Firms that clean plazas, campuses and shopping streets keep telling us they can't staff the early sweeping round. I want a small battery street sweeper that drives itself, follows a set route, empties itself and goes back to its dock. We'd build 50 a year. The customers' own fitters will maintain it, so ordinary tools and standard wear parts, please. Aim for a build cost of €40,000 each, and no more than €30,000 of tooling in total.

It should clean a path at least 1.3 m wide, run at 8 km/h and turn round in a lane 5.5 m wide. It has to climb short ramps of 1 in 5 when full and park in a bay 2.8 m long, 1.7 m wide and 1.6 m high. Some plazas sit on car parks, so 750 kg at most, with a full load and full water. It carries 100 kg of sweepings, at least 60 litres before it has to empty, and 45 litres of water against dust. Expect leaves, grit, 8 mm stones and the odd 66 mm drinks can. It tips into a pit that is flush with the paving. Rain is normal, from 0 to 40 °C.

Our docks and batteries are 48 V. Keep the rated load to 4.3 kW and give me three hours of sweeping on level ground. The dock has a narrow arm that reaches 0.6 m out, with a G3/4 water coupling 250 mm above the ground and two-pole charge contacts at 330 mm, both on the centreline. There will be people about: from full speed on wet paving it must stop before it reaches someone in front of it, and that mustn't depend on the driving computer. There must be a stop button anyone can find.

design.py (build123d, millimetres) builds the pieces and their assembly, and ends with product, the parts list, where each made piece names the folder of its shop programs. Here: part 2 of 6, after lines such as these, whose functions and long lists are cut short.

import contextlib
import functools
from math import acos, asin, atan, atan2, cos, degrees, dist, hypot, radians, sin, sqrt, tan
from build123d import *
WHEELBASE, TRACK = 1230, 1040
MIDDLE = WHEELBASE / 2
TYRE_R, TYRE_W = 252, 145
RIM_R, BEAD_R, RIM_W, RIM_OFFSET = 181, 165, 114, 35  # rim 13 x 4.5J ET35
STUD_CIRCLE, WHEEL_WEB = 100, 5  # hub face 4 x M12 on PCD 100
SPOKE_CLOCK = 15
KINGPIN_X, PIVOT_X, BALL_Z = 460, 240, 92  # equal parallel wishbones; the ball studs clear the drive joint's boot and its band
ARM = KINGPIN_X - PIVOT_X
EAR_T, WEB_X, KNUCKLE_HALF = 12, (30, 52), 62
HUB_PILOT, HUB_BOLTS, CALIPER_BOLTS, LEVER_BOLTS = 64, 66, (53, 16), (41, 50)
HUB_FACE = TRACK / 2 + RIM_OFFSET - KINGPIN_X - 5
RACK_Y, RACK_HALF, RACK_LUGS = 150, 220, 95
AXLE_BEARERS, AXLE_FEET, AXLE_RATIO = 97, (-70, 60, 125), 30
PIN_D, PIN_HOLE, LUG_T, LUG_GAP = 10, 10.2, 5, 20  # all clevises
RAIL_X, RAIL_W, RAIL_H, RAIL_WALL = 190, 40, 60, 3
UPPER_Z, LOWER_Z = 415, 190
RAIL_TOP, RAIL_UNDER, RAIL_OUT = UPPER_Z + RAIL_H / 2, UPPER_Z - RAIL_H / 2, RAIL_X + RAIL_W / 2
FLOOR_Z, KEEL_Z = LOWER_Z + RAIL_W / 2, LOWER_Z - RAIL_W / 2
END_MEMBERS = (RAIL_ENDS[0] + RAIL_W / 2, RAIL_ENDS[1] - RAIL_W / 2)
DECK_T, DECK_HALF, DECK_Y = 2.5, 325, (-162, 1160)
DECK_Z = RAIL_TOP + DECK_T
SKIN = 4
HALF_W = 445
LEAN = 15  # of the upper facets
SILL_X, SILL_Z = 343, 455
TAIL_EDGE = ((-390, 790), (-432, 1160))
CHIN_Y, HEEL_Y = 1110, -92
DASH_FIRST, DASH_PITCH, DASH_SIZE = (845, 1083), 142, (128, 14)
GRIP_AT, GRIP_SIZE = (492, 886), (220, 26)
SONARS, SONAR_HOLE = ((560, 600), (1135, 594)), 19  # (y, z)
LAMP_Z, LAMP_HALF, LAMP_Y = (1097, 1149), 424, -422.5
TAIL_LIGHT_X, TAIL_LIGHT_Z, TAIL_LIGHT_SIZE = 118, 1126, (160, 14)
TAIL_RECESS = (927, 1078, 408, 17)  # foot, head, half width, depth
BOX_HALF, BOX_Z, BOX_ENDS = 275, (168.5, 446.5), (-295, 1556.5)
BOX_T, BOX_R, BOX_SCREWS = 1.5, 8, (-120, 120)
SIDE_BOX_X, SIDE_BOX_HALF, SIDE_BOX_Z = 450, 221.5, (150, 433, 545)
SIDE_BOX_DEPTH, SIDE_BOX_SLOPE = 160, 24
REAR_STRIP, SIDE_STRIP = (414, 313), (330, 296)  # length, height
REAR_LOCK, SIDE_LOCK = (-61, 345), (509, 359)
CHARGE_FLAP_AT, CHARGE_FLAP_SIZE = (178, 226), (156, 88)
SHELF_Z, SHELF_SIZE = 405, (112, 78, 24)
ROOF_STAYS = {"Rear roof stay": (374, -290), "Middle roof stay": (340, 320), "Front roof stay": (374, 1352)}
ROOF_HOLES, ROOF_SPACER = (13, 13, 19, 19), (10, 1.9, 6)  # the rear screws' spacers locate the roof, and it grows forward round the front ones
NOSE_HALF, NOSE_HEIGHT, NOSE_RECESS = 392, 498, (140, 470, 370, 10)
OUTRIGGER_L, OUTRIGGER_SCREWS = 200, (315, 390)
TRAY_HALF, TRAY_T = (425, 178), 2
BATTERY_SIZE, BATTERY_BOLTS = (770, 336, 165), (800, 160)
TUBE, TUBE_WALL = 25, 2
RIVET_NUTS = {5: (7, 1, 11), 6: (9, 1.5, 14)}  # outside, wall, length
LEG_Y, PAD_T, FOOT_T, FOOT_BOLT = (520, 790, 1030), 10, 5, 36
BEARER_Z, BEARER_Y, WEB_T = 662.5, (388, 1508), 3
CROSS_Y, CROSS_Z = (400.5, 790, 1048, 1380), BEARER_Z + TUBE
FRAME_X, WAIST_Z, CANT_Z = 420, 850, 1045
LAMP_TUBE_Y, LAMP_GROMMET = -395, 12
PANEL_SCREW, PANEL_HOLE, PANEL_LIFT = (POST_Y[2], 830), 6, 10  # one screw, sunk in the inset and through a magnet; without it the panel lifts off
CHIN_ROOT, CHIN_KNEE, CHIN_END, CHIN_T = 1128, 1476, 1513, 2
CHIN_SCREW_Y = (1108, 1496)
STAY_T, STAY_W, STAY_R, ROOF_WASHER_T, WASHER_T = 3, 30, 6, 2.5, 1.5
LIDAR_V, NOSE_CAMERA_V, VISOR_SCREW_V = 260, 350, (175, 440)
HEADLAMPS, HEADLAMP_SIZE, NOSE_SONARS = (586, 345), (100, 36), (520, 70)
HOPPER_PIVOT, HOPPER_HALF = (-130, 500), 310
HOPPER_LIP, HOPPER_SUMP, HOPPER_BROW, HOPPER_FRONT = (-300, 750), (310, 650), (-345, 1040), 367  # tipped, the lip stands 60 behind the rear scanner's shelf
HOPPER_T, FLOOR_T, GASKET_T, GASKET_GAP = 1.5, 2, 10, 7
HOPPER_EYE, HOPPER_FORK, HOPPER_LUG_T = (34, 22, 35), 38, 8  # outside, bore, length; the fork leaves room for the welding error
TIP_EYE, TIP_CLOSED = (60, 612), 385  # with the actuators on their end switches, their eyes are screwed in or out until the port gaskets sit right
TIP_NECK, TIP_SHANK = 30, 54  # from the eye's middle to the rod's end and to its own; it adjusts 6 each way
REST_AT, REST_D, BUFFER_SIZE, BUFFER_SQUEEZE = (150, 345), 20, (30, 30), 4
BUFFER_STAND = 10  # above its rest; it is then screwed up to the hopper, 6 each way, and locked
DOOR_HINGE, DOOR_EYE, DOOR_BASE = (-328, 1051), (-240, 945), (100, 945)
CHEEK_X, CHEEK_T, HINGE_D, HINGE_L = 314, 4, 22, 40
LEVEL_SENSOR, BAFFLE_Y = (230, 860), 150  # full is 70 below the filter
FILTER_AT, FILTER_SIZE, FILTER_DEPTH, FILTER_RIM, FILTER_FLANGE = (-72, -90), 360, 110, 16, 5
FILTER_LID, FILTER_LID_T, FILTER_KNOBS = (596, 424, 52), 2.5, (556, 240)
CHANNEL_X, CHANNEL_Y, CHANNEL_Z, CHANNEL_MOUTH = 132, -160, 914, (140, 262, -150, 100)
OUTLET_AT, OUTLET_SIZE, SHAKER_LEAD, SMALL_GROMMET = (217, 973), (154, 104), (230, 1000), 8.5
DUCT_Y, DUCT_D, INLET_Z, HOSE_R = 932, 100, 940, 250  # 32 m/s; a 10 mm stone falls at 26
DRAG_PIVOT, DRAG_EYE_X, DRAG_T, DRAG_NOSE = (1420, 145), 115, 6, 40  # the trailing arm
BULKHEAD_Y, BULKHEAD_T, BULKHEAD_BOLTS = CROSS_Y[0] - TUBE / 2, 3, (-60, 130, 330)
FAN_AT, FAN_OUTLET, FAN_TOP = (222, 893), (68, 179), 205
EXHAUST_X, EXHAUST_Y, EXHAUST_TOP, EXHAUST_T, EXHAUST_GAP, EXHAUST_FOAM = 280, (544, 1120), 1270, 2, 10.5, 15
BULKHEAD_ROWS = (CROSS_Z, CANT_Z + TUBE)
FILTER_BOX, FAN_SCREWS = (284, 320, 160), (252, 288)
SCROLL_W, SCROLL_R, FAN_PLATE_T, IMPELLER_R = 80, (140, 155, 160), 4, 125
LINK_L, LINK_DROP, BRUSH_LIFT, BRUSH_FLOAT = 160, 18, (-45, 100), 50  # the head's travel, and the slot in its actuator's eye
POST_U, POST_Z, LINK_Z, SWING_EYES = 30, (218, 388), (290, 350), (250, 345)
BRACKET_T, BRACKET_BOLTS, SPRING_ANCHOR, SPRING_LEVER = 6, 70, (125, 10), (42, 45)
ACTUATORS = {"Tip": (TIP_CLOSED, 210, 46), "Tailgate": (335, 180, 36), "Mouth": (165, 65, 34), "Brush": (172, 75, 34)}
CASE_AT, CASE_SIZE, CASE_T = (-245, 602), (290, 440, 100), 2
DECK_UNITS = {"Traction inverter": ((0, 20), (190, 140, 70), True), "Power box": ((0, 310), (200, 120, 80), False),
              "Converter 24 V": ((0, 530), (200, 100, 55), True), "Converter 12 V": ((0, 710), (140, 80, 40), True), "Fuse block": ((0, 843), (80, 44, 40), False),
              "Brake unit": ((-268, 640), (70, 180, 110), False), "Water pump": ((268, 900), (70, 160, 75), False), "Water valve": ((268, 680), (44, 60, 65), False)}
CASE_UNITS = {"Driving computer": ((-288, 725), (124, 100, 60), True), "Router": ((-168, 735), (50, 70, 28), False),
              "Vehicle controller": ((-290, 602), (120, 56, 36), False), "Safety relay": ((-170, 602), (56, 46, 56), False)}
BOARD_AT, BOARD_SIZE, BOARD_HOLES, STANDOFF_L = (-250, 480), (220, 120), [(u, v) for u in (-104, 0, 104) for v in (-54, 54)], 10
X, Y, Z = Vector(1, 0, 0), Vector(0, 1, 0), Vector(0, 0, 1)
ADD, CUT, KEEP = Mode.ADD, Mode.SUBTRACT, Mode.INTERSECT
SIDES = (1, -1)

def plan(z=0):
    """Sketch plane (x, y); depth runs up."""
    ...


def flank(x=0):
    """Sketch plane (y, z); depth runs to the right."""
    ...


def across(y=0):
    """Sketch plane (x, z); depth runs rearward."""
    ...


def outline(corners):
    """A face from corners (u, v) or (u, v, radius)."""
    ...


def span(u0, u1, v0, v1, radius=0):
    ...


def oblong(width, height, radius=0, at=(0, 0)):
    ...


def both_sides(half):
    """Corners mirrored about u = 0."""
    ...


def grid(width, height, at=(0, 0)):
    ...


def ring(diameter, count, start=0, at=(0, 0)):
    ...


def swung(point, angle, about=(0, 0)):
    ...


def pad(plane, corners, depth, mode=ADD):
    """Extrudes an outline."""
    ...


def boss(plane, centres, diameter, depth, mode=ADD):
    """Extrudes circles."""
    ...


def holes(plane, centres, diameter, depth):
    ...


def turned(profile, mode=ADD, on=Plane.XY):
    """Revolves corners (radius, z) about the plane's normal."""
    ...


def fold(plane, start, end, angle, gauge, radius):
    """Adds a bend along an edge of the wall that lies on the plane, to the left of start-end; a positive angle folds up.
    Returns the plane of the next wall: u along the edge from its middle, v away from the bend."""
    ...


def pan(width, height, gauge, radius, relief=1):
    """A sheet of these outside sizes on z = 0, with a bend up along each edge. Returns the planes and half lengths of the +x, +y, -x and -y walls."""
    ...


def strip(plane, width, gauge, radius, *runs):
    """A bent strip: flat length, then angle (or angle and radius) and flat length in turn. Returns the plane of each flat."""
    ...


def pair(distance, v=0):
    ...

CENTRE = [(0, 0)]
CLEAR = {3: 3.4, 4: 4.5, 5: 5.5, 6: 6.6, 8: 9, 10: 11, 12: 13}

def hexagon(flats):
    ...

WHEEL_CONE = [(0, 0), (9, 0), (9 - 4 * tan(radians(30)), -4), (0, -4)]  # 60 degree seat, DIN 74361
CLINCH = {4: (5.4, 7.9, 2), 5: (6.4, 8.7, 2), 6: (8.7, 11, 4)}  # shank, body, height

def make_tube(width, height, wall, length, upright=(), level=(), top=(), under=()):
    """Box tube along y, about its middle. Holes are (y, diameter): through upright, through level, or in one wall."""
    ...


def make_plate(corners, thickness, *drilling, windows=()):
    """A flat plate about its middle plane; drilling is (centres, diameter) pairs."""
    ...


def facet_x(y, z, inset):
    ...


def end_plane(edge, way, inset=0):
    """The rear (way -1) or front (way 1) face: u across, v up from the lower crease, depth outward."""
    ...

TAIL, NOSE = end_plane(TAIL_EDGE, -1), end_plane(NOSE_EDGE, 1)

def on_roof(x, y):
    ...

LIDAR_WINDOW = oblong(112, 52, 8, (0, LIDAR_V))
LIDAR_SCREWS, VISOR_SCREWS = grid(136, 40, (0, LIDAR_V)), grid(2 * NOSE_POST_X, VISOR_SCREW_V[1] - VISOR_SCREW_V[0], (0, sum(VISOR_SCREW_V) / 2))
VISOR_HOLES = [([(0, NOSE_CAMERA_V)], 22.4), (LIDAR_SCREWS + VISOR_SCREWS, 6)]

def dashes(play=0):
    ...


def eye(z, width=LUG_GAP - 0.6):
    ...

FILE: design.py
def make_spring_collar():
    with BuildPart() as collar:
        turned([(17, -12), (28, -12), (28, 0), (18.5, 0), (18.5, 5), (17, 5)])
        holes(plan(-12), ring(58, 6), 7, 8)
    return collar.part


# ======== Wheel ends
def spline(play=0):
    """Twelve-tooth drive spline."""
    return [swung((r + play, 0), 30 * k + a) for k in range(12) for r, a in ((11, -11), (12.5, -4), (12.5, 4), (11, 11))]


def make_hub_housing():
    """Outer ring of the sealed double-row hub bearing; z runs outward from the kingpin."""
    seat = WEB_X[1]
    with BuildPart() as housing:
        turned([(0, seat - 5), (HUB_PILOT / 2 - 0.03, seat - 5), (HUB_PILOT / 2 - 0.03, seat), (34, seat), (34, HUB_FACE - 11), (0, HUB_FACE - 11)])
        pad(plan(seat), oblong(86, 86, 10), 12)
        turned([(0, seat - 5), (26, seat - 5), (26, seat + 3), (21, seat + 3), (21, HUB_FACE - 18), (26, HUB_FACE - 18), (26, HUB_FACE), (0, HUB_FACE)], CUT)
        holes(plan(seat), grid(HUB_BOLTS, HUB_BOLTS), 10, 12)
    return housing.part


def make_hub():
    seat = WEB_X[1]
    with BuildPart() as hub:
        turned([(0, seat - 6), (25.95, seat - 6), (25.95, seat + 2.95), (20.95, seat + 2.95), (20.95, HUB_FACE - 17.95), (25.95, HUB_FACE - 17.95), (25.95, HUB_FACE - 9), (61, HUB_FACE - 9),
                (61, HUB_FACE), (27.95, HUB_FACE), (27.95, HUB_FACE + 12), (22, HUB_FACE + 12), (22, HUB_FACE), (0, HUB_FACE)])
        boss(plan(HUB_FACE), ring(STUD_CIRCLE, 4, 45), 12, 26)
        pad(plan(), spline(0.05), HUB_FACE, CUT)
    return hub.part


DISC_X = (66, 74)


def make_brake_disc():
    with BuildPart() as disc:
        turned([(28, HUB_FACE), (64, HUB_FACE), (64, DISC_X[0]), (100, DISC_X[0]), (100, DISC_X[1]), (69, DISC_X[1]), (69, HUB_FACE + 5), (28, HUB_FACE + 5)])
        holes(plan(HUB_FACE), ring(STUD_CIRCLE, 4, 45), CLEAR[12], 5)
    return disc.part


def make_brake_caliper():
    """z runs outward, x away from the hub."""
    with BuildPart() as caliper:
        pad(plan(WEB_X[1]), span(74, 120, -42, 42, 14), 36)
        pad(plan(WEB_X[1]), span(44, 90, -27, 27, 8), 12)
        boss(plan(WEB_X[1]), [(92, 0)], 44, -22)
        holes(plan(DISC_X[0] - 0.5), CENTRE, 206, DISC_X[1] - DISC_X[0] + 1)
        holes(plan(WEB_X[1]), [(CALIPER_BOLTS[0], side * CALIPER_BOLTS[1]) for side in SIDES], 8, 12)
    return caliper.part


def make_tyre():
    w, bead = TYRE_W / 2, RIM_W / 2
    tread = [c for z in (-30, -10, 10, 30) for c in ((TYRE_R, z - 2.5), (TYRE_R - 5, z - 2), (TYRE_R - 5, z + 2), (TYRE_R, z + 2.5))]
    wall = [(TYRE_R, w - 8, 32), (205, w + 2, 50), (RIM_R + 2, bead + 7), (RIM_R + 1, bead), (BEAD_R, bead), (BEAD_R, bead - 10), (205, w - 7, 30), (TYRE_R - 13, w - 18, 22)]
    with BuildPart() as tyre:
        turned([*tread, *wall, *[(c[0], -c[1], *c[2:]) for c in reversed(wall)]])
    return tyre.part


RIM_LIP, RIM_T = RIM_W / 2 + 5, 3


def make_wheel():
    """Pressed steel wheel; z runs outward from the tyre's middle plane."""
    bead, inner, top = RIM_W / 2, BEAD_R - RIM_T, RIM_OFFSET + WHEEL_WEB
    with BuildPart() as wheel:
        turned([(RIM_R, RIM_LIP), (RIM_R, bead), (BEAD_R, bead), (BEAD_R, 24), (152, 16), (152, -4), (BEAD_R, -20), (BEAD_R, -bead), (RIM_R, -bead), (RIM_R, -bead - RIM_T), (inner, -bead - RIM_T),
                (inner, -21), (149, -5), (149, 18), (inner, 26), (inner, RIM_OFFSET), (28, RIM_OFFSET), (28, top), (70, top), (74, top - 2), (inner, top - 2), (inner, RIM_LIP)])
        holes(plan(RIM_OFFSET), ring(STUD_CIRCLE, 4, 45), CLEAR[12], WHEEL_WEB)
        for u, v in ring(STUD_CIRCLE, 4, 45):
            turned(WHEEL_CONE, CUT, Plane((u, v, top)))
        holes(plan(RIM_OFFSET), ring(226, 8), 46, WHEEL_WEB)
        boss(plan(RIM_OFFSET), [swung((148, 0), 45)], 10, 30)  # valve
    return wheel.part


def make_wheel_trim():
    """Bright ring, four forked spokes and centre cap; its spring rim grips the wheel's bead seat."""
    fork = [(14, -25), (48, -16, 40), (80, -16, 30), (151, -71), (162, -46), (101, 0, 5), (162, 46), (151, 71), (80, 16, 30), (48, 16, 40), (14, 25)]
    inner, face = BEAD_R - RIM_T, RIM_LIP + 6
    with BuildPart() as trim:
        turned([(RIM_R, RIM_LIP), (RIM_R, face, 4), (inner - 2, face, 2), (inner - 2, RIM_LIP - 18), (inner + 0.02, RIM_LIP - 18), (inner + 0.02, RIM_LIP)])
        for k in range(4):
            pad(plan(face - 5).rotated((0, 0, 90 * k)), fork, 4)
        turned([(0, face - 5), (30, face - 5), (30, face + 2, 2), (0, face + 3)])
    return trim.part


# ======== Rear drive: a coaxial axle unit, and two half shafts with a constant-velocity joint on each kingpin; z runs to the right
OUTPUT_END, YOKE_L, DRIVE_D = 206, 68, 150
PLUNGE = 5  # each way, of an inner yoke on its greased spline
RACE_R, BELL_R, DRIVE_BALL_R, STUB_END = 19.5, 25, 4, HUB_FACE + 29
AXLE_WASHER = (40, 11.5, 6)  # outside, wall, thickness: DIN 7349 for M16
MOTOR_Z, BRAKE_Z, REDUCER_Z = (-105, 25), (-150, -105), (25, 166)
MOTOR_BOLTS, BRAKE_BOLTS, ENCODER_BOLTS = ring(172, 4, 45), ring(112, 3, 90), ring(66, 2, 0)


def axle_feet(places):
    """Feet that stand on the two bearers; x runs forward and y up."""
    for z in places:
        pad(plan(z - 14), span(-AXLE_BEARERS - 12, AXLE_BEARERS + 12, FLOOR_Z - TYRE_R, FLOOR_Z - TYRE_R + 20), 28)
        holes(across(FLOOR_Z - TYRE_R), [(side * AXLE_BEARERS, z) for side in SIDES], 10, -20)


def make_reducer_case():
    """Two planetary stages and the differential, with a lip seal at each shaft."""
    a, b = REDUCER_Z
    with BuildPart() as case:
        turned([(0, a), (DRIVE_D / 2, a), (DRIVE_D / 2, b - 24, 10), (30, b - 12), (30, b), (0, b)])
        pad(plan(a), oblong(142, 142, 12), 14)
        axle_feet(AXLE_FEET[1:])
        turned([(0, a), (24, a), (24, a + 40), (45, a + 40), (45, a + 100), (15, a + 100), (15, b), (0, b)], CUT)
        holes(plan(a), MOTOR_BOLTS, 8, 14)
    return case.part


def make_reducer_sun():
    a = REDUCER_Z[0]
    with BuildPart() as sun:
        turned(span(15.5, 23.95, a + 0.1, a + 40))
        pad(plan(a), hexagon(38.1), 20, CUT)
    return sun.part


def make_reducer_output(side):
    """A side gear with its shaft; the left one passes through the motor."""
    middle, shoulder = REDUCER_Z[0] + 70, side * (PIVOT_X - YOKE_L - PLUNGE)
    with BuildPart() as output:
        turned([(0, middle + side * 0.05), (44.95, middle + side * 0.05), (44.95, middle + side * 29.9), (14.95, middle + side * 29.9), (14.95, shoulder), (0, shoulder)])
        pad(plan(shoulder), spline(), side * OUTPUT_END - shoulder)
    return output.part


def make_traction_stator():
    a, b = MOTOR_Z
    with BuildPart() as stator:
        fins = [c for z in range(a + 8, b - 36, 10) for c in ((68, z), (DRIVE_D / 2, z), (DRIVE_D / 2, z + 4), (68, z + 4))]
        turned([(0, a), (68, a), *fins, (68, b), (0, b)])
        pad(plan(b), oblong(142, 142, 12), -10)
        axle_feet(AXLE_FEET[:1])
        pad(plan(a + 55), span(-100, -60, -12, 38, 5), 50)  # terminal box
        turned([(0, a), (20, a), (20, a + 16), (43, a + 16), (43, b - 16), (23, b - 16), (23, b), (0, b)], CUT)
        holes(plan(b), MOTOR_BOLTS, CLEAR[8], -10)
        holes(plan(a), BRAKE_BOLTS, 6, 14)
    return stator.part


def make_traction_rotor():
    a, b = MOTOR_Z
    with BuildPart() as rotor:
        turned([(0, BRAKE_Z[0] - 14), (18, BRAKE_Z[0] - 14), (18, a), (19.95, a), (19.95, a + 16.1), (42.5, a + 16.1), (42.5, b - 16.1), (22.95, b - 16.1), (22.95, b), (0, b)])
        pad(plan(b), hexagon(38), 19)
        pad(plan(a - 0.2), hexagon(38), -10)
        holes(plan(-200), CENTRE, 32, 300)
    return rotor.part


def make_motor_brake():
    """Coil housing with springs, pressure plate and hand release."""
    a, b = BRAKE_Z
    with BuildPart() as brake:
        turned([(20, a), (65, a, 3), (65, b), (49, b), (49, b - 10.6), (20, b - 10.6)])
        pad(plan(a + 12), span(-110, -60, -6, 6, 3), 8)
        holes(plan(a), BRAKE_BOLTS, CLEAR[6], b - a)
        holes(plan(a), ENCODER_BOLTS, 4, 12)
    return brake.part


def make_friction_disc():
    with BuildPart() as disc:
        boss(plan(BRAKE_Z[1] - 0.3), CENTRE, 95, -10)
        pad(plan(BRAKE_Z[1]), hexagon(38.1), -12, CUT)
    return disc.part


def make_motor_encoder():
    with BuildPart() as encoder:
        turned(span(18.6, 39, BRAKE_Z[0] - 13, BRAKE_Z[0]))
        holes(plan(BRAKE_Z[0]), ENCODER_BOLTS, CLEAR[4], -13)
    return encoder.part


def yoke(on):
    """A fork round a cross at the plane's origin: its pins along v, its hub toward the normal."""
    turned([(0, 19), (22, 19), (22, 30), (15, 38), (0, 38)], on=on)
    for side in SIDES:
        cheek = Plane(on.origin + on.y_dir * side * 16, on.x_dir, on.y_dir * side)
        pad(cheek, [(-10, -22 * side), (-10, 10 * side, 9.5), (10, 10 * side, 9.5), (10, -22 * side)], 7)
        holes(cheek, CENTRE, 11, 7)


def make_cross():
    with BuildPart() as cross:
        Box(16, 16, 14)
        for arm in (flank(), across()):
            turned([(0, -22.5), (5.45, -22.5), (5.45, -15.95), (6.5, -15.95), (6.5, 15.95), (5.45, 15.95), (5.45, 22.5), (0, 22.5)], on=arm)
    return cross.part


def make_inner_yoke():
    with BuildPart() as inner:
        yoke(plan())
        boss(plan(30), CENTRE, 38, YOKE_L - 30)
        pad(plan(PIVOT_X - OUTPUT_END - PLUNGE - 1), spline(0.05), YOKE_L, CUT)
    return inner.part


def drive_balls(centre, reach, play=0):
    return [Plane(centre + reach * side, z_dir=reach).location * Solid.make_sphere(DRIVE_BALL_R + play) for side in SIDES]


def make_half_shaft():
    """A fork at the reducer's end, the inner race at the wheel's."""
    with BuildPart() as shaft:
        yoke(plan())
        turned([(0, 30), (12.5, 30), (12.5, ARM - 50), (10, ARM - 40), (10, ARM), (0, ARM)])
        add(Pos(0, 0, ARM) * Solid.make_sphere(RACE_R - 0.05))
        add(drive_balls(Z * ARM, Y * RACE_R, 0.05), mode=CUT)
    return shaft.part


def make_ball_cage():
    """Its six balls and their tracks are drawn as two pairs of balls in sockets."""
    with BuildPart() as cage:
        Sphere(BELL_R - 0.05)
        Sphere(RACE_R, mode=CUT)
        boss(plan(-8), CENTRE, 3 * BELL_R, 16, KEEP)
        add(drive_balls(Vector(), X * RACE_R) + drive_balls(Vector(), Y * BELL_R))
    return cage.part


def make_stub_axle():
    """The joint's bell, with the spline and the thread for the hub."""
    seat, rim = WEB_X[1] - 6, BELL_R + 5
    with BuildPart() as stub:
        turned([(0, -9), (rim, -9), (rim, 18, 10), (19, 32), (19, seat), (0, seat)])
        Sphere(BELL_R, mode=CUT)
        add(drive_balls(Vector(), Y * BELL_R, 0.05), mode=CUT)
        pad(plan(seat).rotated((0, 0, SPOKE_CLOCK)), spline(), HUB_FACE - seat - 4)
        boss(plan(seat), CENTRE, 16, STUB_END - seat)
    return stub.part


BOOT_WALL, BOOT_CUFF, BOOT_EAR = 2, 3.3, 6  # a fold; the lip with its band; over the band's crimped ear
BOOT_LIP = ((30, 4), (30, -9), (29, -14), (26, -19))  # inside radius, z
BOOT_FOLDS = ((34, -15), (31, -21), (23, -28), (28, -34), (19, -40), (24, -47), (14, -54), (12.5, -62), (12.5, -74))


def make_joint_boot():
    """The boot's large end on the bell, with its band and the band's ear. The one boot is drawn as two ends that overlap where it bends."""
    with BuildPart() as boot:
        turned([*BOOT_LIP, *[(r + (BOOT_CUFF if r == BOOT_LIP[0][0] else BOOT_WALL), z) for r, z in reversed(BOOT_LIP)]])
        pad(plan(-6), span(BOOT_LIP[0][0] + 1, BOOT_LIP[0][0] + BOOT_EAR, -5, 5), 7)
    return boot.part


def make_boot_folds():
    """The boot's folds, and its small end with the band on the shaft."""
    with BuildPart() as folds:
        turned([*BOOT_FOLDS, *[(r + (BOOT_CUFF if r == BOOT_FOLDS[-1][0] else BOOT_WALL), z) for r, z in reversed(BOOT_FOLDS)]])
    return folds.part


# ======== Deck, battery bay and chassis boxes
def ears(centre, size):
    """The fixing holes of a boxed unit."""
    return [(centre[0] + u, centre[1]) for u, _ in pair(size[0] + 14)]


DECK_GROMMETS = [(side * 115, y) for y in (-100, 205, 1025) for side in SIDES]
GROMMET_D = 62
REAR_SOUNDER, FRONT_SOUNDER, SOUNDER_HOLE, SOUNDER_BARREL = (40, -130), (-90, 262), 22.4, 14  # down through the deck, and out of the front box


def deck_nuts():
    return [hole for centre, size, _ in DECK_UNITS.values() for hole in ears(centre, size)] + pair(540, CHIN_SCREW_Y[0])


def make_deck():
    return make_plate(span(-DECK_HALF, DECK_HALF, *DECK_Y, 20), DECK_T, (grid(2 * RACK_LUGS, WHEELBASE - 2 * RACK_Y, (0, MIDDLE)), CLEAR[10]), ([(0, DUCT_Y)], DUCT_D + 0.3),
                      ([hole for y in LEG_Y for hole in pair(2 * RAIL_X, y - FOOT_BOLT)], 12), (deck_nuts(), CLINCH[5][0]), (DECK_GROMMETS, GROMMET_D), ([REAR_SOUNDER], SOUNDER_HOLE))


def make_grommet(d, sheet):
    with BuildPart() as grommet:
        turned([(d / 2 - 2, -1.5), (d / 2 + 1, -1.5), (d / 2 + 1, 0), (d / 2, 0), (d / 2, sheet), (d / 2 + 4, sheet), (d / 2 + 4, sheet + 2), (d / 2 - 2, sheet + 2)])
    return grommet.part


def make_case_grommet():
    """Closed by a membrane, which grips each cable that is pushed through it."""
    with BuildPart() as grommet:
        add(make_grommet(GROMMET_D, CASE_T))
        boss(plan(0.5), CENTRE, GROMMET_D - 2, 1)
    return grommet.part


def make_battery_tray():
    length, half = TRAY_HALF[0], TRAY_HALF[1] - 2 * TRAY_T
    with BuildPart() as tray:
        pad(plan(), oblong(2 * length, 2 * half), TRAY_T)
        for side in SIDES:
            pad(fold(plan(), (-side * length, side * half), (side * length, side * half), 90, TRAY_T, TRAY_T), both_sides([(length, 0), (length, 24, 10)]), TRAY_T)
        holes(plan(), grid(*BATTERY_BOLTS), CLEAR[8], TRAY_T)
        pad(plan(), oblong(260, 220, 30), TRAY_T, CUT)
    return tray.part


def make_battery():
    """Steel case with a foot and a handle at each end and sunk sockets at the rear."""
    length, width, height = BATTERY_SIZE
    with BuildPart() as battery:
        pad(plan(), oblong(length, width, 10), height)
        pad(plan(), oblong(length + 56, 200, 8), 4)
        pad(plan(110), oblong(length + 60, 140, 16), 12)
        for side in SIDES:
            pad(plan(110), span(side * length / 2, side * (length / 2 + 20), -58, 58), 12, CUT)
        holes(plan(), grid(*BATTERY_BOLTS), CLEAR[8], 4)
        holes(across(-width / 2), [(x, 98) for x in (-120, -60, 60, 120)], 26, -8)
    return battery.part


BOX_MID = sum(BOX_Z) / 2


def end_box(top, reach):
    """A folded cover for one end of the frame; z runs from its face toward the frame, y up. reach: from the face to the end member."""
    corner = BOX_T + BOX_R
    for (wall, half), depth, screwed in zip(pan(2 * BOX_HALF, BOX_Z[1] - BOX_Z[0], BOX_T, BOX_R), (reach + 85, top, reach + 85, reach + 25), (False, True) * 2):
        pad(wall, both_sides([(half, 0), (half, depth - corner, 4)]), BOX_T)
        if screwed:
            holes(wall, [(x, reach - corner) for x in BOX_SCREWS], 7, BOX_T)


def make_box_corner():
    """Welded in behind an upper corner of a box, which it closes and rounds; its bend lies about z."""
    flat, length = 14, 110
    with BuildPart() as corner:
        strip(Plane((BOX_R, -flat, BOX_T + BOX_R + length / 2), Z, -X), length, BOX_T, BOX_R - BOX_T, flat, 90, flat)
    return corner.part


SCANNER_LEAD_Z, SCANNER_GROMMET = 360, 14


def make_rear_box():
    with BuildPart() as box:
        end_box(DECK_Y[0] - 3 - BOX_ENDS[0], END_MEMBERS[0] - BOX_ENDS[0])
        holes(plan(), [(-REAR_LOCK[0], REAR_LOCK[1] - BOX_MID)], 16.4, BOX_T)
        holes(plan(), [(0, REAR_STRIP[1] - BOX_MID)], 10, BOX_T)
        holes(plan(), [(0, SCANNER_LEAD_Z - BOX_MID)], SCANNER_GROMMET, BOX_T)
        holes(plan(), [(CHARGE_SOCKET[0] - CHARGE_FLAP_AT[0], CHARGE_FLAP_AT[1] + CHARGE_SOCKET[1] - BOX_MID)], 27, BOX_T)
    return box.part


CHARGE_SOCKET = (48, 20)
INLET_AT, CONTACTS_Z, BRUSH_LEADS = (0, 250), 330, (220, 350)  # on the front box
BUMPER_W, BUMPER_T, BUMPER_Y, BUMPER_TOP = 430, 3, 1720, 130  # between the brushes and ahead of their posts and springs
SAFETY_EDGE = (40, 100)  # height, depth: it switches after 15 and gives 55 more; from 1 km/h the machine stops in 45
BUMPER_Z, EDGE_LEAD_X = BUMPER_TOP + BUMPER_T + SAFETY_EDGE[0] / 2, 60  # the edge stands above the shelf, clear of a 12 degree ramp; its lead passes beside the scanner
SAFETY_SCANNER_Y, SAFETY_SCANNER_SCREWS = 1672, pair(56)
SWING_MID = sum(SWING_EYES) / 2


def make_front_box():
    with BuildPart() as box:
        end_box(BOX_ENDS[1] - DECK_Y[1] - 3, BOX_ENDS[1] - END_MEMBERS[1])
        for centres, d in ((grid(2 * RAIL_X, BRACKET_BOLTS, (0, SWING_MID)), 12), ([INLET_AT], 27), (pair(120, CONTACTS_Z), CLEAR[5]),
                           ([(0, CONTACTS_Z)], 24), (pair(*BRUSH_LEADS), 30), ([FRONT_SOUNDER], SOUNDER_HOLE)):
            holes(plan(), [(x, z - BOX_MID) for x, z in centres], d, BOX_T)
    return box.part


def make_bumper():
    """A shelf for the safety scanner, turned up at the front for the safety edge."""
    corner = 2 * BUMPER_T
    half = SAFETY_EDGE[0] / 2
    with BuildPart() as bumper:
        _, face = strip(plan(), BUMPER_W, BUMPER_T, BUMPER_T, BUMPER_Y - BOX_ENDS[1] - corner, 90, 2 * half)
        seat = Plane((0, SAFETY_SCANNER_Y - BOX_ENDS[1], 0))
        holes(seat, SAFETY_SCANNER_SCREWS, CLEAR[5], BUMPER_T)
        holes(seat, CENTRE, 18, BUMPER_T)
        holes(face, [(EDGE_LEAD_X, half)], 10, BUMPER_T)
    return bumper.part


def make_bumper_stay():
    """Its underside rises toward the nose, clear of a ramp."""
    root, nose, top = DRAG_PIVOT[0], BUMPER_Y - 2 * BUMPER_T, BUMPER_TOP - BUMPER_T
    return make_plate([(root, FLOOR_Z - 8, 4), (root + 64, FLOOR_Z - 8, 4), (root + 64, top + 20, 8), (BOX_ENDS[1] - 8, top), (nose, top), (nose, top - 10, 4),
                       (BOX_ENDS[1] + 40, top - 30, 60), (root + 50, top - 30, 30), (root, KEEL_Z - 10, 20)], LUG_T)


def make_side_box():
    """z runs inward from its face, y up from its lower edge."""
    t, r = BOX_T, 3
    half, low, knee, depth = SIDE_BOX_HALF - t - r, t + r, SIDE_BOX_Z[1] - SIDE_BOX_Z[0], SIDE_BOX_DEPTH - t - r
    rise = SIDE_BOX_Z[2] - SIDE_BOX_Z[1]
    with BuildPart() as box:
        pad(plan(), both_sides([(half - 1, low), (half - 1, low + 1), (half, low + 1), (half, knee - 3), (half - 2, knee - 3), (half - 2, knee)]), t)
        pad(fold(plan(), (half - 1, low), (1 - half, low), 90, t, r), both_sides([(half - 1, 0), (half - 1, 60, 4)]), t)
        top = rise / cos(radians(LEAN))
        pad(fold(plan(), (2 - half, knee), (half - 2, knee), LEAN, t, r), both_sides([(half - 2, 0), (half - 2, 8), (half + 1 - rise * tan(radians(SIDE_BOX_SLOPE)), top, 4)]), t)
        for side in SIDES:
            wall = fold(plan(), *[(side * half, knee - 3), (side * half, low + 1)][::side], 90, t, r)
            edge = (knee - 4 - low) / 2
            pad(wall, span(-edge, edge, 0, depth), t)
            holes(wall, [(side * (SIDE_BOX_Z[0] + low + 1 + edge - LOWER_Z), SIDE_BOX_X - x - t - r) for x in OUTRIGGER_SCREWS], 7, t)
            shoulder = fold(wall, *[(-side * edge, 4), (-side * edge, depth)][::side], SIDE_BOX_SLOPE, t, r)
            start, slant = (4 - depth) / 2, rise / cos(radians(SIDE_BOX_SLOPE))
            pad(shoulder, [(side * (start + u), v) for u, v in ((0, 0), (depth - 4, 0), (depth - 4, 12), (100, 12), (32, slant), (25, slant), (0, 22))], t)
        holes(plan(), [(MIDDLE - SIDE_LOCK[0], SIDE_LOCK[1] - SIDE_BOX_Z[0])], 16.4, t)
        holes(plan(), [(0, SIDE_STRIP[1] - SIDE_BOX_Z[0])], 8, t)
    return box.part


def make_scanner_shelf():
    """z runs down from its top."""
    width, reach, depth = SHELF_SIZE
    with BuildPart() as shelf:
        for wall, half in pan(width, reach, BOX_T, BOX_T):
            pad(wall, both_sides([(half, 0), (half, depth - 2 * BOX_T, 3)]), BOX_T)
        holes(plan(), pair(40), CLEAR[4], BOX_T)
        holes(plan(), CENTRE, 14, BOX_T)
    return shelf.part


# ======== Body frame and trim
def frame_tube(start, end, upright=(), level=(), top=(), under=()):
    """A body frame tube between two stations, with its holes as (station, diameter)."""
    return make_tube(TUBE, TUBE, TUBE_WALL, end - start, *([(s - (start + end) / 2, d) for s, d in row] for row in (upright, level, top, under)))


LEG_FOOT = DECK_Z + PAD_T + FOOT_T

CROSS_HALF = FRAME_X + TUBE / 2
CASE_BOLTS = [CASE_AT[0] + u for u in (-90, 90)]


def make_bearer_web():
    """Deepens a bearer over its front leg, where the tank overhangs."""
    (rear, front), leg, top = CROSS_Y[1::2], LEG_Y[2], BEARER_Z + 6
    return make_plate([(rear, top, 4), (rear, top - 30, 4), (leg - 30, top - 85, 40), (leg + 30, top - 85, 40), (front, top - 18, 4), (front, top, 4)], WEB_T)


def stay_seat(stay):
    """The top of a right-hand roof stay."""
    return on_roof(*ROOF_STAYS[stay]).offset(-ROOF_SPACER[2])


def make_roof_stay(name, slant=24):
    """A tab under the roof, a slant along the roof's skirt, and a leg down the inside of the cant rail. v runs outward."""
    seat = stay_seat(name)
    lean = asin(seat.z_dir.X)
    tab = (FRAME_X - TUBE / 2 - seat.origin.X - (STAY_R + STAY_T) * (1 - sin(lean)) - slant * sin(radians(LEAN))) / cos(lean)
    leg = round((seat.origin.Z - CANT_Z + 1) * hypot(seat.z_dir.Y, seat.z_dir.Z) / seat.z_dir.Z - slant * cos(radians(LEAN)))
    with BuildPart() as stay:
        strip(Plane((0, -14, -STAY_T)), STAY_W, STAY_T, STAY_R, 14 + tab, degrees(lean) - 90 + LEAN, slant, -LEAN, leg)
        holes(plan(), CENTRE, CLINCH[6][0], -STAY_T)
    return stay.part


def make_panel_hook():
    """A leg bonded to the panel, a web on the rail's top and a lip behind it; v runs outward from the rail's inner face."""
    t = 1.5
    web = TUBE + PANEL_STAND - PANEL_BOND - 2 * t
    with BuildPart() as hook:
        strip(Plane((0, t - 0.4, 0)), 50, t, t, web - t + 0.4, -90, 45)
        pad(fold(plan(), (25, t - 0.4), (-25, t - 0.4), -90, t, t), both_sides([(25, 0), (25, PANEL_LIFT - 2 * t, 3)]), t)
    return hook.part


PANEL_STAND, PANEL_BOND = HALF_W - SKIN - CROSS_HALF, 0.17  # from panel to frame; the adhesive line of a magnet or hook


def make_chin_plate():
    """Closes the underside of the nose."""
    run, rise = CHIN_KNEE - CHIN_ROOT, BEARER_Z - TUBE / 2 - CHIN_T - DECK_Z
    angle = atan2(rise, run)
    small, large = (r * tan(angle / 2) for r in (CHIN_T, 2 * CHIN_T))
    slope = hypot(run, rise) - small - large
    with BuildPart() as chin:
        pad(plan(), span(-322, 322, -32, -large), CHIN_T)
        holes(plan(), pair(540, CHIN_SCREW_Y[0] - CHIN_ROOT), 6, CHIN_T)
        ramp = fold(plan(), (-322, -large), (322, -large), degrees(angle), CHIN_T, CHIN_T)
        pad(ramp, both_sides([(322, 0), (322, 12), (403, 240, 300), (434, 345, 20), (NOSE_HALF, slope - 14), (NOSE_HALF, slope)]), CHIN_T)
        lip = fold(ramp, (-NOSE_HALF, slope), (NOSE_HALF, slope), -degrees(angle), CHIN_T, CHIN_T)
        pad(lip, span(-NOSE_HALF, NOSE_HALF, 0, CHIN_END - CHIN_KNEE - small), CHIN_T)
        holes(lip, pair(2 * RAIL_X, CHIN_SCREW_Y[1] - CHIN_KNEE - small), 6, CHIN_T)
    return chin.part


GRIP_POCKET, GRIP_LIP, GRIP_T = (140, 23), 2.5, 7


def make_side_grip():
    """A recessed pull with a lip for the fingers, in a slanted black surround."""
    (w, h), (pw, ph) = GRIP_SIZE, GRIP_POCKET
    with BuildPart() as grip:
        pad(plan(), [(22 - w / 2, -h / 2, 2), (w / 2 + 11, -h / 2, 2), (w / 2 - 11, h / 2, 2), (-w / 2, h / 2, 2)], GRIP_T)
        pad(plan(), oblong(pw - 0.6, ph - 0.6, 4), -24)
        pad(plan(1), oblong(pw - 8, ph - 5.5, 2), -22, CUT)
        pad(plan(), oblong(pw - 8, ph - 5.5 - GRIP_LIP, 2, (0, -GRIP_LIP / 2)), GRIP_T, CUT)
    return grip.part


def make_left_grip():
    return mirror(make_side_grip(), Plane.YZ)


def make_tail_lamp_bar():
    lights = [oblong(TAIL_LIGHT_SIZE[0] + 0.4, TAIL_LIGHT_SIZE[1] + 0.4, 3, centre) for centre in pair(2 * TAIL_LIGHT_X)]
    return make_plate(span(-LAMP_HALF, LAMP_HALF, *(z - TAIL_LIGHT_Z for z in LAMP_Z), 4), LAMP_T, windows=lights)


LAMP_T = LAMP_TUBE_Y - TUBE / 2 - LAMP_Y


def make_visor():
    foot, head, half, depth = NOSE_RECESS
    lamps = [oblong(HEADLAMP_SIZE[0] + 0.6, HEADLAMP_SIZE[1] + 0.6, 3, centre) for centre in pair(*HEADLAMPS)]
    margin = depth + 5
    return make_plate(span(margin - half, half - margin, foot + margin, head - margin, 6), 3, *VISOR_HOLES, windows=[LIDAR_WINDOW, *lamps])


# ======== Lamps, sensors and fittings: z = 0 is the wall's outer face
def make_lamp(length, height, depth):
    with BuildPart() as lamp:
        pad(plan(), oblong(length, height, 3), depth)
        chamfer(lamp.faces().sort_by(Axis.Z)[-1].edges(), 1)
    return lamp.part


def make_marker_lamp():
    with BuildPart() as lamp:
        pad(plan(), oblong(3 * DASH_PITCH + DASH_SIZE[0] + 14, 24, 4), -8)
        for dash in dashes():
            pad(plan(), dash, 3.5)
    return lamp.part


def make_fitting(head, barrel, length, bore=0):
    """A round head of corners (radius, z) on a barrel."""
    with BuildPart() as fitting:
        turned([(bore / 2, -length), (barrel / 2, -length), (barrel / 2, 0), *head, (bore / 2, head[-1][1])])
    return fitting.part


LOCK_L, CAM_REACH, KEEPER_Z = 16, 33, 402


def make_lock_cam():
    with BuildPart() as cam:
        pad(plan(-LOCK_L), span(-9, 9, -9, CAM_REACH, 6), -2.5)
        boss(plan(-LOCK_L - 2.5), CENTRE, 9, -3)
    return cam.part


def make_lock_keeper():
    """Reaches out from the rail; the cam turns up behind its lip."""
    t = 3
    with BuildPart() as keeper:
        strip(plan(), 40, t, t, SIDE_BOX_X - LOCK_L + 1 - t - RAIL_OUT, -90, 19)
    return keeper.part


def make_cam_lock():
    with BuildPart() as lock:
        add(make_fitting([(11, 0), (11, 2), (8, 5)], 16, LOCK_L))
        pad(plan(5), oblong(2, 9), -6, CUT)
    return lock.part


def make_charge_socket():
    with BuildPart() as socket:
        pad(plan(), oblong(*CHARGE_FLAP_SIZE, 5, (CHARGE_SOCKET[0], -CHARGE_SOCKET[1])), 3)
        boss(plan(), CENTRE, 26.44, -22)
    return socket.part


def make_charge_contacts():
    with BuildPart() as block:
        pad(plan(), oblong(140, 70, 8), 14)
        for v in (-16, 16):
            pad(plan(14), oblong(100, 20, 4, (0, v)), 4)
        holes(plan(), pair(120), 5, 11)
    return block.part


def make_safety_edge():
    height, depth = SAFETY_EDGE
    with BuildPart() as edge:
        pad(flank(-BUMPER_W / 2), both_sides([(height / 2, 0), (height / 2, depth, height / 2 - 2)]), BUMPER_W)
    return edge.part


def make_rear_scanner():
    with BuildPart() as scanner:
        turned([(0, 0), (28, 0), (28, 12), (25, 13), (23, 34, 4), (0, 34)])
        holes(plan(), pair(40), 4, 9)
    return scanner.part


def make_safety_scanner():
    """It looks out between the brushes, about 190 above the road."""
    with BuildPart() as scanner:
        pad(plan(), oblong(80, 80, 10), 42)
        turned([(0, 42), (29, 42), (37, 72), (37, 80, 3), (0, 80)])
        holes(plan(), SAFETY_SCANNER_SCREWS, 5, 10)
    return scanner.part


def make_front_lidar():
    with BuildPart() as lidar:
        pad(plan(), oblong(152, 64, 8), -70)
        pad(plan(), oblong(110, 50, 8), 12)
        holes(plan(), [(u, v - LIDAR_V) for u, v in LIDAR_SCREWS], 5, -12)
    return lidar.part


RADAR_AT, RADAR_TURN, RADAR_SIZE, RADAR_SCREWS = (392, -315, 809), 40, (60, 40, 20), pair(40)  # under the waist rail; it looks out and back through the side panel
RADAR_BRACKET_T = 3


def make_flank_radar():
    width, height, depth = RADAR_SIZE
    with BuildPart() as radar:
        pad(plan(), oblong(width, height, 6), depth)
        chamfer(radar.faces().sort_by(Axis.Z)[-1].edges(), 2)
        holes(plan(), RADAR_SCREWS, 4, 9)
    return radar.part


def make_radar_bracket():
    """The radar stands on z = 0; above it a flange turns out under the waist rail."""
    t, (width, height, _) = RADAR_BRACKET_T, RADAR_SIZE
    with BuildPart() as bracket:
        strip(Plane((0, -height / 2, -t)), width, t, t, height / 2 + WAIST_Z - TUBE / 2 - RADAR_AT[2] - 2 * t, 90, 28)
        holes(plan(), RADAR_SCREWS, CLEAR[4], -t)
        holes(plan(), CENTRE, 14, -t)
    return bracket.part


def make_sounder():
    with BuildPart() as sounder:
        add(make_fitting([(21, 0), (21, 16, 3)], 22, SOUNDER_BARREL))
        holes(plan(16), CENTRE + ring(20, 6), 5, -8)
    return sounder.part


def make_panel_plug():
    """The socket hangs by its tab, at the origin, and the side panel's plug enters from below."""
    with BuildPart() as plug:
        pad(plan(), span(-10, 10, -14, 9, 3), 3)
        pad(plan(), span(-11, 11, -44, -12, 2), 20)
        pad(plan(2), span(-9, 9, -66, -42, 2), 16)
        pad(plan(18), span(-4, 4, -60, -34), 5)
        holes(plan(), CENTRE, CLEAR[5], 3)
    return plug.part


# ======== Electrics
def make_unit(name):
    """A boxed unit with two fixing ears, and a socket strip on its front and its rear face."""
    _, (width, length, height), finned = {**DECK_UNITS, **CASE_UNITS}[name]
    with BuildPart() as unit:
        pad(plan(), oblong(width, length, 5), height)
        pad(plan(), oblong(width + 28, min(length - 12, 40), 5), 3)
        holes(plan(), ears((0, 0), (width, length)), CLEAR[5 if name in DECK_UNITS else 4], 3)
        pad(across(length / 2 + 5), span(8 - width / 2, width / 2 - 8, 8, min(height - 4, 44), 3), length + 10)
        if finned:
            extrude([plan(height) * outline(oblong(6, length + 12, at=(u, 0))) for u in range(15 - width // 2, width // 2 - 10, 12)], -6, dir=Z, mode=CUT)
    return unit.part


def make_water_pump():
    """Diaphragm head with its strainer bowl, and the motor."""
    _, (width, length, height), _ = DECK_UNITS["Water pump"]
    with BuildPart() as pump:
        pad(plan(), oblong(width + 28, 40, 5), 3)
        pad(plan(), oblong(40, length - 20), 12)
        boss(across(length / 2 - 50), [(0, 38)], 62, length - 50)
        pad(across(length / 2), span(-width / 2, width / 2, 4, height, 14), 50)
        boss(plan(height), [(0, length / 2 - 25)], 38, 30)
        holes(plan(), ears((0, 0), (width, length)), CLEAR[5], 3)
    return pump.part


def in_case(points):
    return [(x - CASE_AT[0], y - CASE_AT[1]) for x, y in points]


CASE_NUTS = [hole for centre, size, _ in CASE_UNITS.values() for hole in ears(centre, size)]
STANDOFFS = [(BOARD_AT[0] + u, BOARD_AT[1] + v) for u, v in BOARD_HOLES]
CASE_GROMMETS, CASE_GROMMET_Z = (440, 520, 600, 680), 50
CASE_FAN_X, CASE_OUTLET_Y, CASE_VENT_Z = -310, 470, 52  # filtered air goes along the computer's fins, then over the board: 70 W warm it by 6 K
CASE_VENT_D, CASE_VENT_SCREWS = 76, grid(71.5, 71.5)  # the cut-out of an 80 mm fan
LID_ROW, LID_GASKET_T, LID_GAP = (-180, -60, 60, 180), 5, 3.5
LID_SCREWS, LID_SIZE = [hole for y in LID_ROW for hole in pair(CASE_SIZE[0] - 32, y)], (CASE_SIZE[0] + 8, CASE_SIZE[1] + 8)


def case_vents():
    """Their seats on the outside of the case's front and left walls."""
    return {"Case fan": Plane((CASE_FAN_X - CASE_AT[0], CASE_SIZE[1] / 2, CASE_VENT_Z), -X, Y), "Case outlet": Plane((-CASE_SIZE[0] / 2, CASE_OUTLET_Y - CASE_AT[1], CASE_VENT_Z), -Y, -X)}


def make_case_vent(depth, fan=False):
    """A flanged pot with a slotted cover. The filter mat under the cover isn't drawn, and a fan's rotor is drawn in one with it."""
    r = CASE_VENT_D / 2
    with BuildPart() as vent:
        pad(plan(), oblong(86, 86, 6), 3)
        boss(plan(), CENTRE, CASE_VENT_D + 6, depth)
        holes(plan(), CENTRE, CASE_VENT_D, depth - 2)
        holes(plan(), CASE_VENT_SCREWS, CLEAR[4], 3)
        for v in range(-28, 29, 8):
            pad(plan(depth), oblong(2 * sqrt(r ** 2 - (abs(v) + 4) ** 2), 6, 2, (0, v)), -2, CUT)
        if fan:
            boss(plan(), CENTRE, 32, 22)
            extrude([plan(4).rotated((0, 0, 72 * k)) * outline([(14, -3), (r + 1, 2), (r, 9), (14, 3)]) for k in range(5)], 14, dir=Z)
    return vent.part


def make_electronics_case():
    """The corners are drawn open, and are welded shut."""
    width, length, height = CASE_SIZE
    with BuildPart() as case:
        for k, (wall, half) in enumerate(pan(width, length, CASE_T, CASE_T, 0.5)):
            top = height - (2 if k % 2 else 4) * CASE_T
            pad(wall, span(-half, half, 0, top), CASE_T)
            if k % 2 == 0:
                lip = fold(wall, (-half, top), (half, top), 90, CASE_T, CASE_T)
                pad(lip, span(-half, half, 0, 20), CASE_T)
                holes(lip, [(u, 12) for u in LID_ROW], CLINCH[4][0], CASE_T)
            if k == 0:
                holes(wall, [(CASE_AT[1] - y, CASE_GROMMET_Z - 2 * CASE_T) for y in CASE_GROMMETS], GROMMET_D, CASE_T)
        for seat in case_vents().values():
            holes(seat, CENTRE, CASE_VENT_D, -CASE_T)
            holes(seat, CASE_VENT_SCREWS, CLINCH[4][0], -CASE_T)
        holes(plan(), in_case(CASE_NUTS), CLINCH[4][0], CASE_T)
        holes(plan(), in_case(STANDOFFS), 4.2, CASE_T)
        holes(plan(), in_case((x, y) for x in CASE_BOLTS for y in CROSS_Y[:2]), CLEAR[6], CASE_T)
    return case.part


# ======== Screw actuators: z from the rear eye toward the rod's, the pins along y
def actuator_motor(kind):
    """Where the motor lies beside the screw."""
    offset = ACTUATORS[kind][2] + 4
    return (offset, 0) if kind in ("Tip", "Tailgate") else (0, offset)


def make_actuator_case(kind):
    closed, _, tube = ACTUATORS[kind]
    motor = actuator_motor(kind)
    with BuildPart() as case:
        pad(plan(22), span(-tube / 2, motor[0] + tube / 2, -tube / 2, motor[1] + tube / 2, tube / 2 - 2), 32)
        boss(plan(54), CENTRE, tube - 2, closed - (92 if kind == "Tip" else 82))
        boss(plan(54), [motor], tube - 2, 1.8 * tube)
        boss(plan(8), CENTRE, 17, 14)
        eye(0)
        holes(plan(40), CENTRE, 18.1, closed)
    return case.part


def make_actuator_rod(kind):
    """Its eye is at the origin."""
    with BuildPart() as rod:
        boss(plan(-7), CENTRE, 18, 47 - ACTUATORS[kind][0])
        eye(0)
        if kind == "Brush":  # a slotted eye, in which the head floats
            width = LUG_GAP - 0.6
            pad(across(width / 2), span(-11, 11, -8, BRUSH_FLOAT + 11, 9), width)
            pad(across(width), span(-PIN_D / 2, PIN_D / 2, 0, BRUSH_FLOAT), 2 * width, CUT)
            holes(across(width), [(0, 0), (0, BRUSH_FLOAT)], PIN_D, 2 * width)
    return rod.part


def make_tip_rod():
    """Tapped for its eye, whose middle is the origin."""
    with BuildPart() as rod:
        boss(plan(-TIP_NECK), CENTRE, 18, TIP_NECK + 40 - TIP_CLOSED)
        holes(plan(-TIP_NECK), CENTRE, 12, TIP_NECK - TIP_SHANK - 10)
    return rod.part


def make_tip_eye():
    with BuildPart() as end:
        turned([(0, -8), (6, -8), (6, 1 - TIP_SHANK), (5, -TIP_SHANK), (0, -TIP_SHANK)])
        eye(0)
    return end.part


# ======== Hopper and tailgate, on the vehicle's origin
DOOR = end_plane((HOPPER_LIP, HOPPER_BROW), -1)
DOOR_H = dist(HOPPER_LIP, HOPPER_BROW)
FLOOR_SLOPE = atan2(HOPPER_LIP[1] - HOPPER_SUMP[1], HOPPER_SUMP[0] - HOPPER_LIP[0])
FILTER_SCREWS, LID_KNOBS = grid(FILTER_SIZE + FILTER_RIM + 2, 160), grid(*FILTER_KNOBS, (0, FILTER_AT[1]))
FILTER_NUTS = [(FILTER_AT[0] + u, FILTER_AT[1] + v) for u, v in FILTER_SCREWS]


def under_floor(y, depth=0):
    return y, HOPPER_SUMP[1] + (HOPPER_SUMP[0] - y) * tan(FLOOR_SLOPE) - depth


def make_hopper_floor():
    """A floor that rises to the lip, and the front wall with the inlet and the clean air's outlet."""
    half, corner = HOPPER_HALF - HOPPER_T, 2 * FLOOR_T
    base, start, end = Plane((0, *HOPPER_SUMP)), corner * tan(FLOOR_SLOPE / 2), HOPPER_FRONT - HOPPER_SUMP[0] - corner
    foot = HOPPER_SUMP[1] + corner
    with BuildPart() as floor:
        pad(base, span(-half, half, start, end), FLOOR_T)
        ramp = fold(base, (half, start), (-half, start), degrees(FLOOR_SLOPE), FLOOR_T, FLOOR_T)
        pad(ramp, span(-half, half, 0, dist(HOPPER_LIP, HOPPER_SUMP) - start), FLOOR_T)
        wall = fold(base, (-half, end), (half, end), 90, FLOOR_T, FLOOR_T)
        pad(wall, both_sides([(half, 0), (half, HOPPER_BROW[1] - HOPPER_T - foot, 2.5)]), FLOOR_T)
        holes(wall, [(0, INLET_Z - foot)], DUCT_D - 4, FLOOR_T)
        pad(wall, oblong(*OUTLET_SIZE, 4, (OUTLET_AT[0], OUTLET_AT[1] - foot)), FLOOR_T, CUT)
    return floor.part


def make_hopper_hood():
    """Top and both sides."""
    r = 2
    half, top = HOPPER_HALF - HOPPER_T - r, plan(HOPPER_BROW[1] - HOPPER_T)
    with BuildPart() as hood:
        pad(top, span(-half, half, HOPPER_BROW[0], HOPPER_FRONT), HOPPER_T)
        for side in SIDES:
            fold(top, *[(side * half, HOPPER_FRONT), (side * half, HOPPER_BROW[0])][::side], -90, HOPPER_T, r)
            head = HOPPER_BROW[1] - HOPPER_T - r
            pad(flank(side * HOPPER_HALF), [(HOPPER_BROW[0], head), HOPPER_LIP, HOPPER_SUMP, (HOPPER_FRONT, HOPPER_SUMP[1]), (HOPPER_FRONT, head)], -side * HOPPER_T)
        holes(flank(-HOPPER_HALF), [LEVEL_SENSOR], SONAR_HOLE, HOPPER_T)
        holes(flank(HOPPER_HALF), [SHAKER_LEAD], SMALL_GROMMET, -HOPPER_T)
        for window in (oblong(FILTER_SIZE + 2, FILTER_SIZE + 2, 4, FILTER_AT), span(*CHANNEL_MOUTH, 10)):
            pad(top, window, HOPPER_T, CUT)
        holes(top, FILTER_NUTS, RIVET_NUTS[5][0], HOPPER_T)
        holes(top, LID_KNOBS, RIVET_NUTS[6][0], HOPPER_T)
    return hood.part


def make_air_channel():
    """Floor, inner wall and rear wall of the clean air's way along the hopper's corner. Its own corner is drawn open, and is welded shut."""
    t, corner = HOPPER_T, HOPPER_T + 2
    x0, x1, y0, y1 = CHANNEL_X + corner, HOPPER_HALF - t, CHANNEL_Y + corner, HOPPER_FRONT - FLOOR_T
    base, height = plan(CHANNEL_Z), HOPPER_BROW[1] - t - CHANNEL_Z - corner
    with BuildPart() as channel:
        pad(base, [(x0 + 0.5, y0), (x1, y0), (x1, y1), (x0, y1), (x0, y0 + 0.5), (x0 + 0.5, y0 + 0.5)], t)
        for edge in (((x0, y0 + 0.5), (x0, y1)), ((x1, y0), (x0 + 0.5, y0))):
            half = dist(*edge) / 2
            pad(fold(base, *edge, 90, t, 2), both_sides([(half, 0), (half, height, 2.2)]), t)
    return channel.part


def make_filter_lid():
    """z runs down from its top. The corners are drawn open, and are welded shut."""
    width, length, height = FILTER_LID
    with BuildPart() as lid:
        for wall, half in pan(width, length, FILTER_LID_T, FILTER_LID_T, 0.5):
            pad(wall, span(-half, half, 0, height - 2 * FILTER_LID_T), FILTER_LID_T)
        holes(plan(), grid(*FILTER_KNOBS), CLEAR[6], FILTER_LID_T)
    return lid.part


KNOB_STUD = 70


def make_lid_knob():
    with BuildPart() as knob:
        add(make_fitting([(9, 0), (9, 8), (16, 10), (16, 18, 3)], 6, KNOB_STUD))
        holes(plan(), ring(36, 6), 10, 18)
    return knob.part


REST_L, BUFFER_STUD = HOPPER_SUMP[1] + BUFFER_SQUEEZE - BUFFER_SIZE[1] - BUFFER_STAND - DECK_Z, 28


def make_hopper_rest():
    with BuildPart() as rest:
        boss(plan(), CENTRE, REST_D, -REST_L)
        holes(plan(), CENTRE, 8, -BUFFER_STUD - 1)
    return rest.part


def make_hopper_buffer():
    diameter, height = BUFFER_SIZE
    return make_fitting([(diameter / 2, 0), (diameter / 2, height, 2)], 8, BUFFER_STUD)


def make_baffle():
    with BuildPart() as baffle:
        strip(plan(-HOPPER_T), 260, HOPPER_T, 2, 25, -40, 110, -45, 110)
    return baffle.part


def make_hopper_runner():
    (y, z), (eye_y, eye_z), end = HOPPER_PIVOT, TIP_EYE, HOPPER_SUMP[0] - 10
    corners = [(y - 26, z - 26, 24), (y + 20, z - 26, 24), (y + 95, eye_z - 18, 60), (eye_y + 16, eye_z - 18, 16), (*under_floor(eye_y + 40, 24), 12), under_floor(end, 14), under_floor(end),
               under_floor(y - 55), under_floor(y - 55, 14), (y - 12, z + 62, 30)]
    window = [(y + 14, z + 70, 10), (y + 80, eye_z + 14, 20), (eye_y - 24, eye_z + 14, 10), (*under_floor(eye_y - 24, 22), 10), (*under_floor(y - 20, 22), 10)]
    return make_plate(corners, LUG_T, ([HOPPER_PIVOT], HOPPER_EYE[0] + 0.3), ([TIP_EYE], PIN_HOLE), windows=[window])


def on_face(face, v, depth):
    """(y, z) of a point so far up an end face and so far outside it."""
    point = face.from_local_coords((0, v, depth))
    return point.Y, point.Z


def make_tailgate():
    """z runs rearward; a flange stiffens its head."""
    half = CHEEK_X + CHEEK_T + 4
    with BuildPart() as gate:
        strip(Plane((0, -14, 0)), 2 * half, HOPPER_T, 2, DOOR_H + 24, 90, 14)
    return gate.part


def make_tailgate_cheek():
    (hy, hz), (ey, ez) = DOOR_HINGE, DOOR_EYE
    corners = [on_face(DOOR, 20, GASKET_GAP), on_face(DOOR, 20, -14), (ey + 24, ez, 24), (hy + 10, hz + 22, 16), on_face(DOOR, DOOR_H + 26, GASKET_GAP)]
    return make_plate(corners, CHEEK_T, ([DOOR_HINGE], PIN_HOLE))


RIB_X = 280


@functools.cache
def make_right_rib():
    """Carries the rear panel on the tailgate, by three bonded flanges."""
    t, r = HOPPER_T, 2
    stand, door = SKIN + t + r, GASKET_GAP + t
    heel = end_plane(((HEEL_Y, SILL_Z), TAIL_EDGE[0]), -1)
    edges = [(on_face(face, low, -depth), on_face(face, high, -depth)) for face, low, high, depth in
             ((heel, 330, 420, stand), (TAIL, 30, 115, stand), (TAIL, 170, 240, stand + TAIL_RECESS[3]))]
    with BuildPart() as rib:
        pad(flank(RIB_X), [on_face(DOOR, -10, door), *edges[0], *edges[1], on_face(TAIL, 120, -30), *edges[2], on_face(DOOR, DOOR_H - 10, door)], t)
        for edge in edges:
            half = dist(*edge) / 2
            pad(fold(flank(RIB_X), *edge, 90, t, r), both_sides([(half, 0), (half, 36, 4)]), t)
    return rib.part


def make_left_rib():
    return mirror(make_right_rib(), Plane.YZ)


# ======== Air path
def make_bulkhead():
    return make_plate(span(-90, 372, CROSS_Z - TUBE / 2, BULKHEAD_ROWS[1] + TUBE / 2, 8), BULKHEAD_T, ([(0, INLET_Z)], DUCT_D - 4), ([(x, z) for x in BULKHEAD_BOLTS for z in BULKHEAD_ROWS], CLEAR[6]),
                      windows=[oblong(*OUTLET_SIZE, 4, OUTLET_AT)])


def make_filter_box():
    """Leads the filtered air to the fan; z runs rearward from its front face. The corners are drawn open, and are welded shut with the seam to the bulkhead."""
    width, height, depth = FILTER_BOX
    with BuildPart() as box:
        for wall, half in pan(width, height, 2, 2, 0.5):
            pad(wall, span(-half, half, 0, depth - 4), 2)
        pad(plan(), oblong(228, 250, 10), 2, CUT)
        holes(plan(), grid(*FAN_SCREWS), CLINCH[6][0], 2)
    return box.part


def make_filter():
    """Pleated panel in a flanged frame, with a bar for the shaker and a guard against leaves; its fifty pleats are drawn as eleven."""
    inside, rim = FILTER_SIZE - 8, FILTER_SIZE + 2 * FILTER_RIM
    with BuildPart() as panel:
        pad(plan(), oblong(rim, rim, 10), FILTER_FLANGE)
        pad(plan(), oblong(FILTER_SIZE, FILTER_SIZE, 4), -FILTER_DEPTH)
        pad(plan(FILTER_FLANGE), oblong(inside, inside), -FILTER_DEPTH - FILTER_FLANGE, CUT)
        pleats = [(inside * (k / 22 - 0.5), -5 - (FILTER_DEPTH - 18) * (k % 2)) for k in range(23)]
        pad(across(inside / 2), [*pleats, *[(u, v - 8) for u, v in reversed(pleats)]], inside)
        extrude([plan(-FILTER_DEPTH) * outline(oblong(inside, 3, at=(0, 22 * k))) for k in range(-7, 8)], 3, dir=Z)
        pad(plan(FILTER_FLANGE), oblong(inside, 30), -8)
        holes(plan(), FILTER_SCREWS, CLEAR[5], FILTER_FLANGE)
        holes(plan(FILTER_FLANGE), pair(56), 4, -8)
    return panel.part


def make_shaker():
    with BuildPart() as shaker:
        pad(plan(), oblong(68, 28, 4), 4)
        boss(across(32), [(0, 20)], 36, 64)
        holes(plan(), pair(56), CLEAR[4], 4)
    return shaker.part


def fan_plate(*drilling):
    """A cheek of the scroll about the fan's axis; y is up."""
    return make_plate([(-148, -172, 20), (182, -172, 20), (182, FAN_TOP - 1, 6), (50, FAN_TOP - 1, 6), (20, 160, 20), (-148, 160, 20)], FAN_PLATE_T, (grid(*FAN_SCREWS), CLEAR[6]), *drilling)


def make_fan_scroll():
    """Three widening quarter turns from the tongue, then the outlet upward."""
    with BuildPart() as scroll:
        strip(Plane((FAN_OUTLET[0] - 2, FAN_TOP, 0), Z, X), SCROLL_W, 2, 4, FAN_TOP - 140, -90, 62, (90, SCROLL_R[0]), 4, (90, SCROLL_R[1]), 4, (90, SCROLL_R[2]), FAN_TOP + 5)
    return scroll.part


EXHAUST_Z = FAN_AT[1] + FAN_TOP
GRILLE_INSET = SKIN + EXHAUST_GAP + EXHAUST_T
GRILLE_SLOTS, GRILLE_SLOT, GRILLE_BAR = 8, 9.5, 2


def grille_x(z):
    """The back of the grille, which leans as the vents do."""
    return facet_x(sum(EXHAUST_Y) / 2, z, GRILLE_INSET)


GRILLE = Plane((grille_x(EXHAUST_Z), 0, EXHAUST_Z), Y, (cos(radians(LEAN)), 0, sin(radians(LEAN))))


def make_exhaust_duct():
    """A trough from the fan's outlet to the right-hand vents; z runs outward from its back. The corners are drawn open, and are welded shut."""
    t, back = EXHAUST_T, EXHAUST_X + 2 * EXHAUST_T
    low, high = grille_x(EXHAUST_Z + t) - back, grille_x(EXHAUST_TOP) - back
    foot, head = grille_x(EXHAUST_Z + 2 * t + 0.5) - back, grille_x(EXHAUST_TOP - 2 * t - 0.5) - back
    scroll = sum(EXHAUST_Y) / 2 - BULKHEAD_Y - FILTER_BOX[2] - FAN_PLATE_T
    with BuildPart() as duct:
        for (wall, half), (left, right) in zip(pan(EXHAUST_Y[1] - EXHAUST_Y[0], EXHAUST_TOP - EXHAUST_Z, t, t, 0.5), ((head, foot), (high, high), (foot, head), (low, low))):
            pad(wall, [(-half, 0), (half, 0), (half, right), (-half, left)], t)
        pad(wall, span(scroll - SCROLL_W, scroll, *(FAN_AT[0] + u - back for u in FAN_OUTLET), 2), t, CUT)
    return duct.part
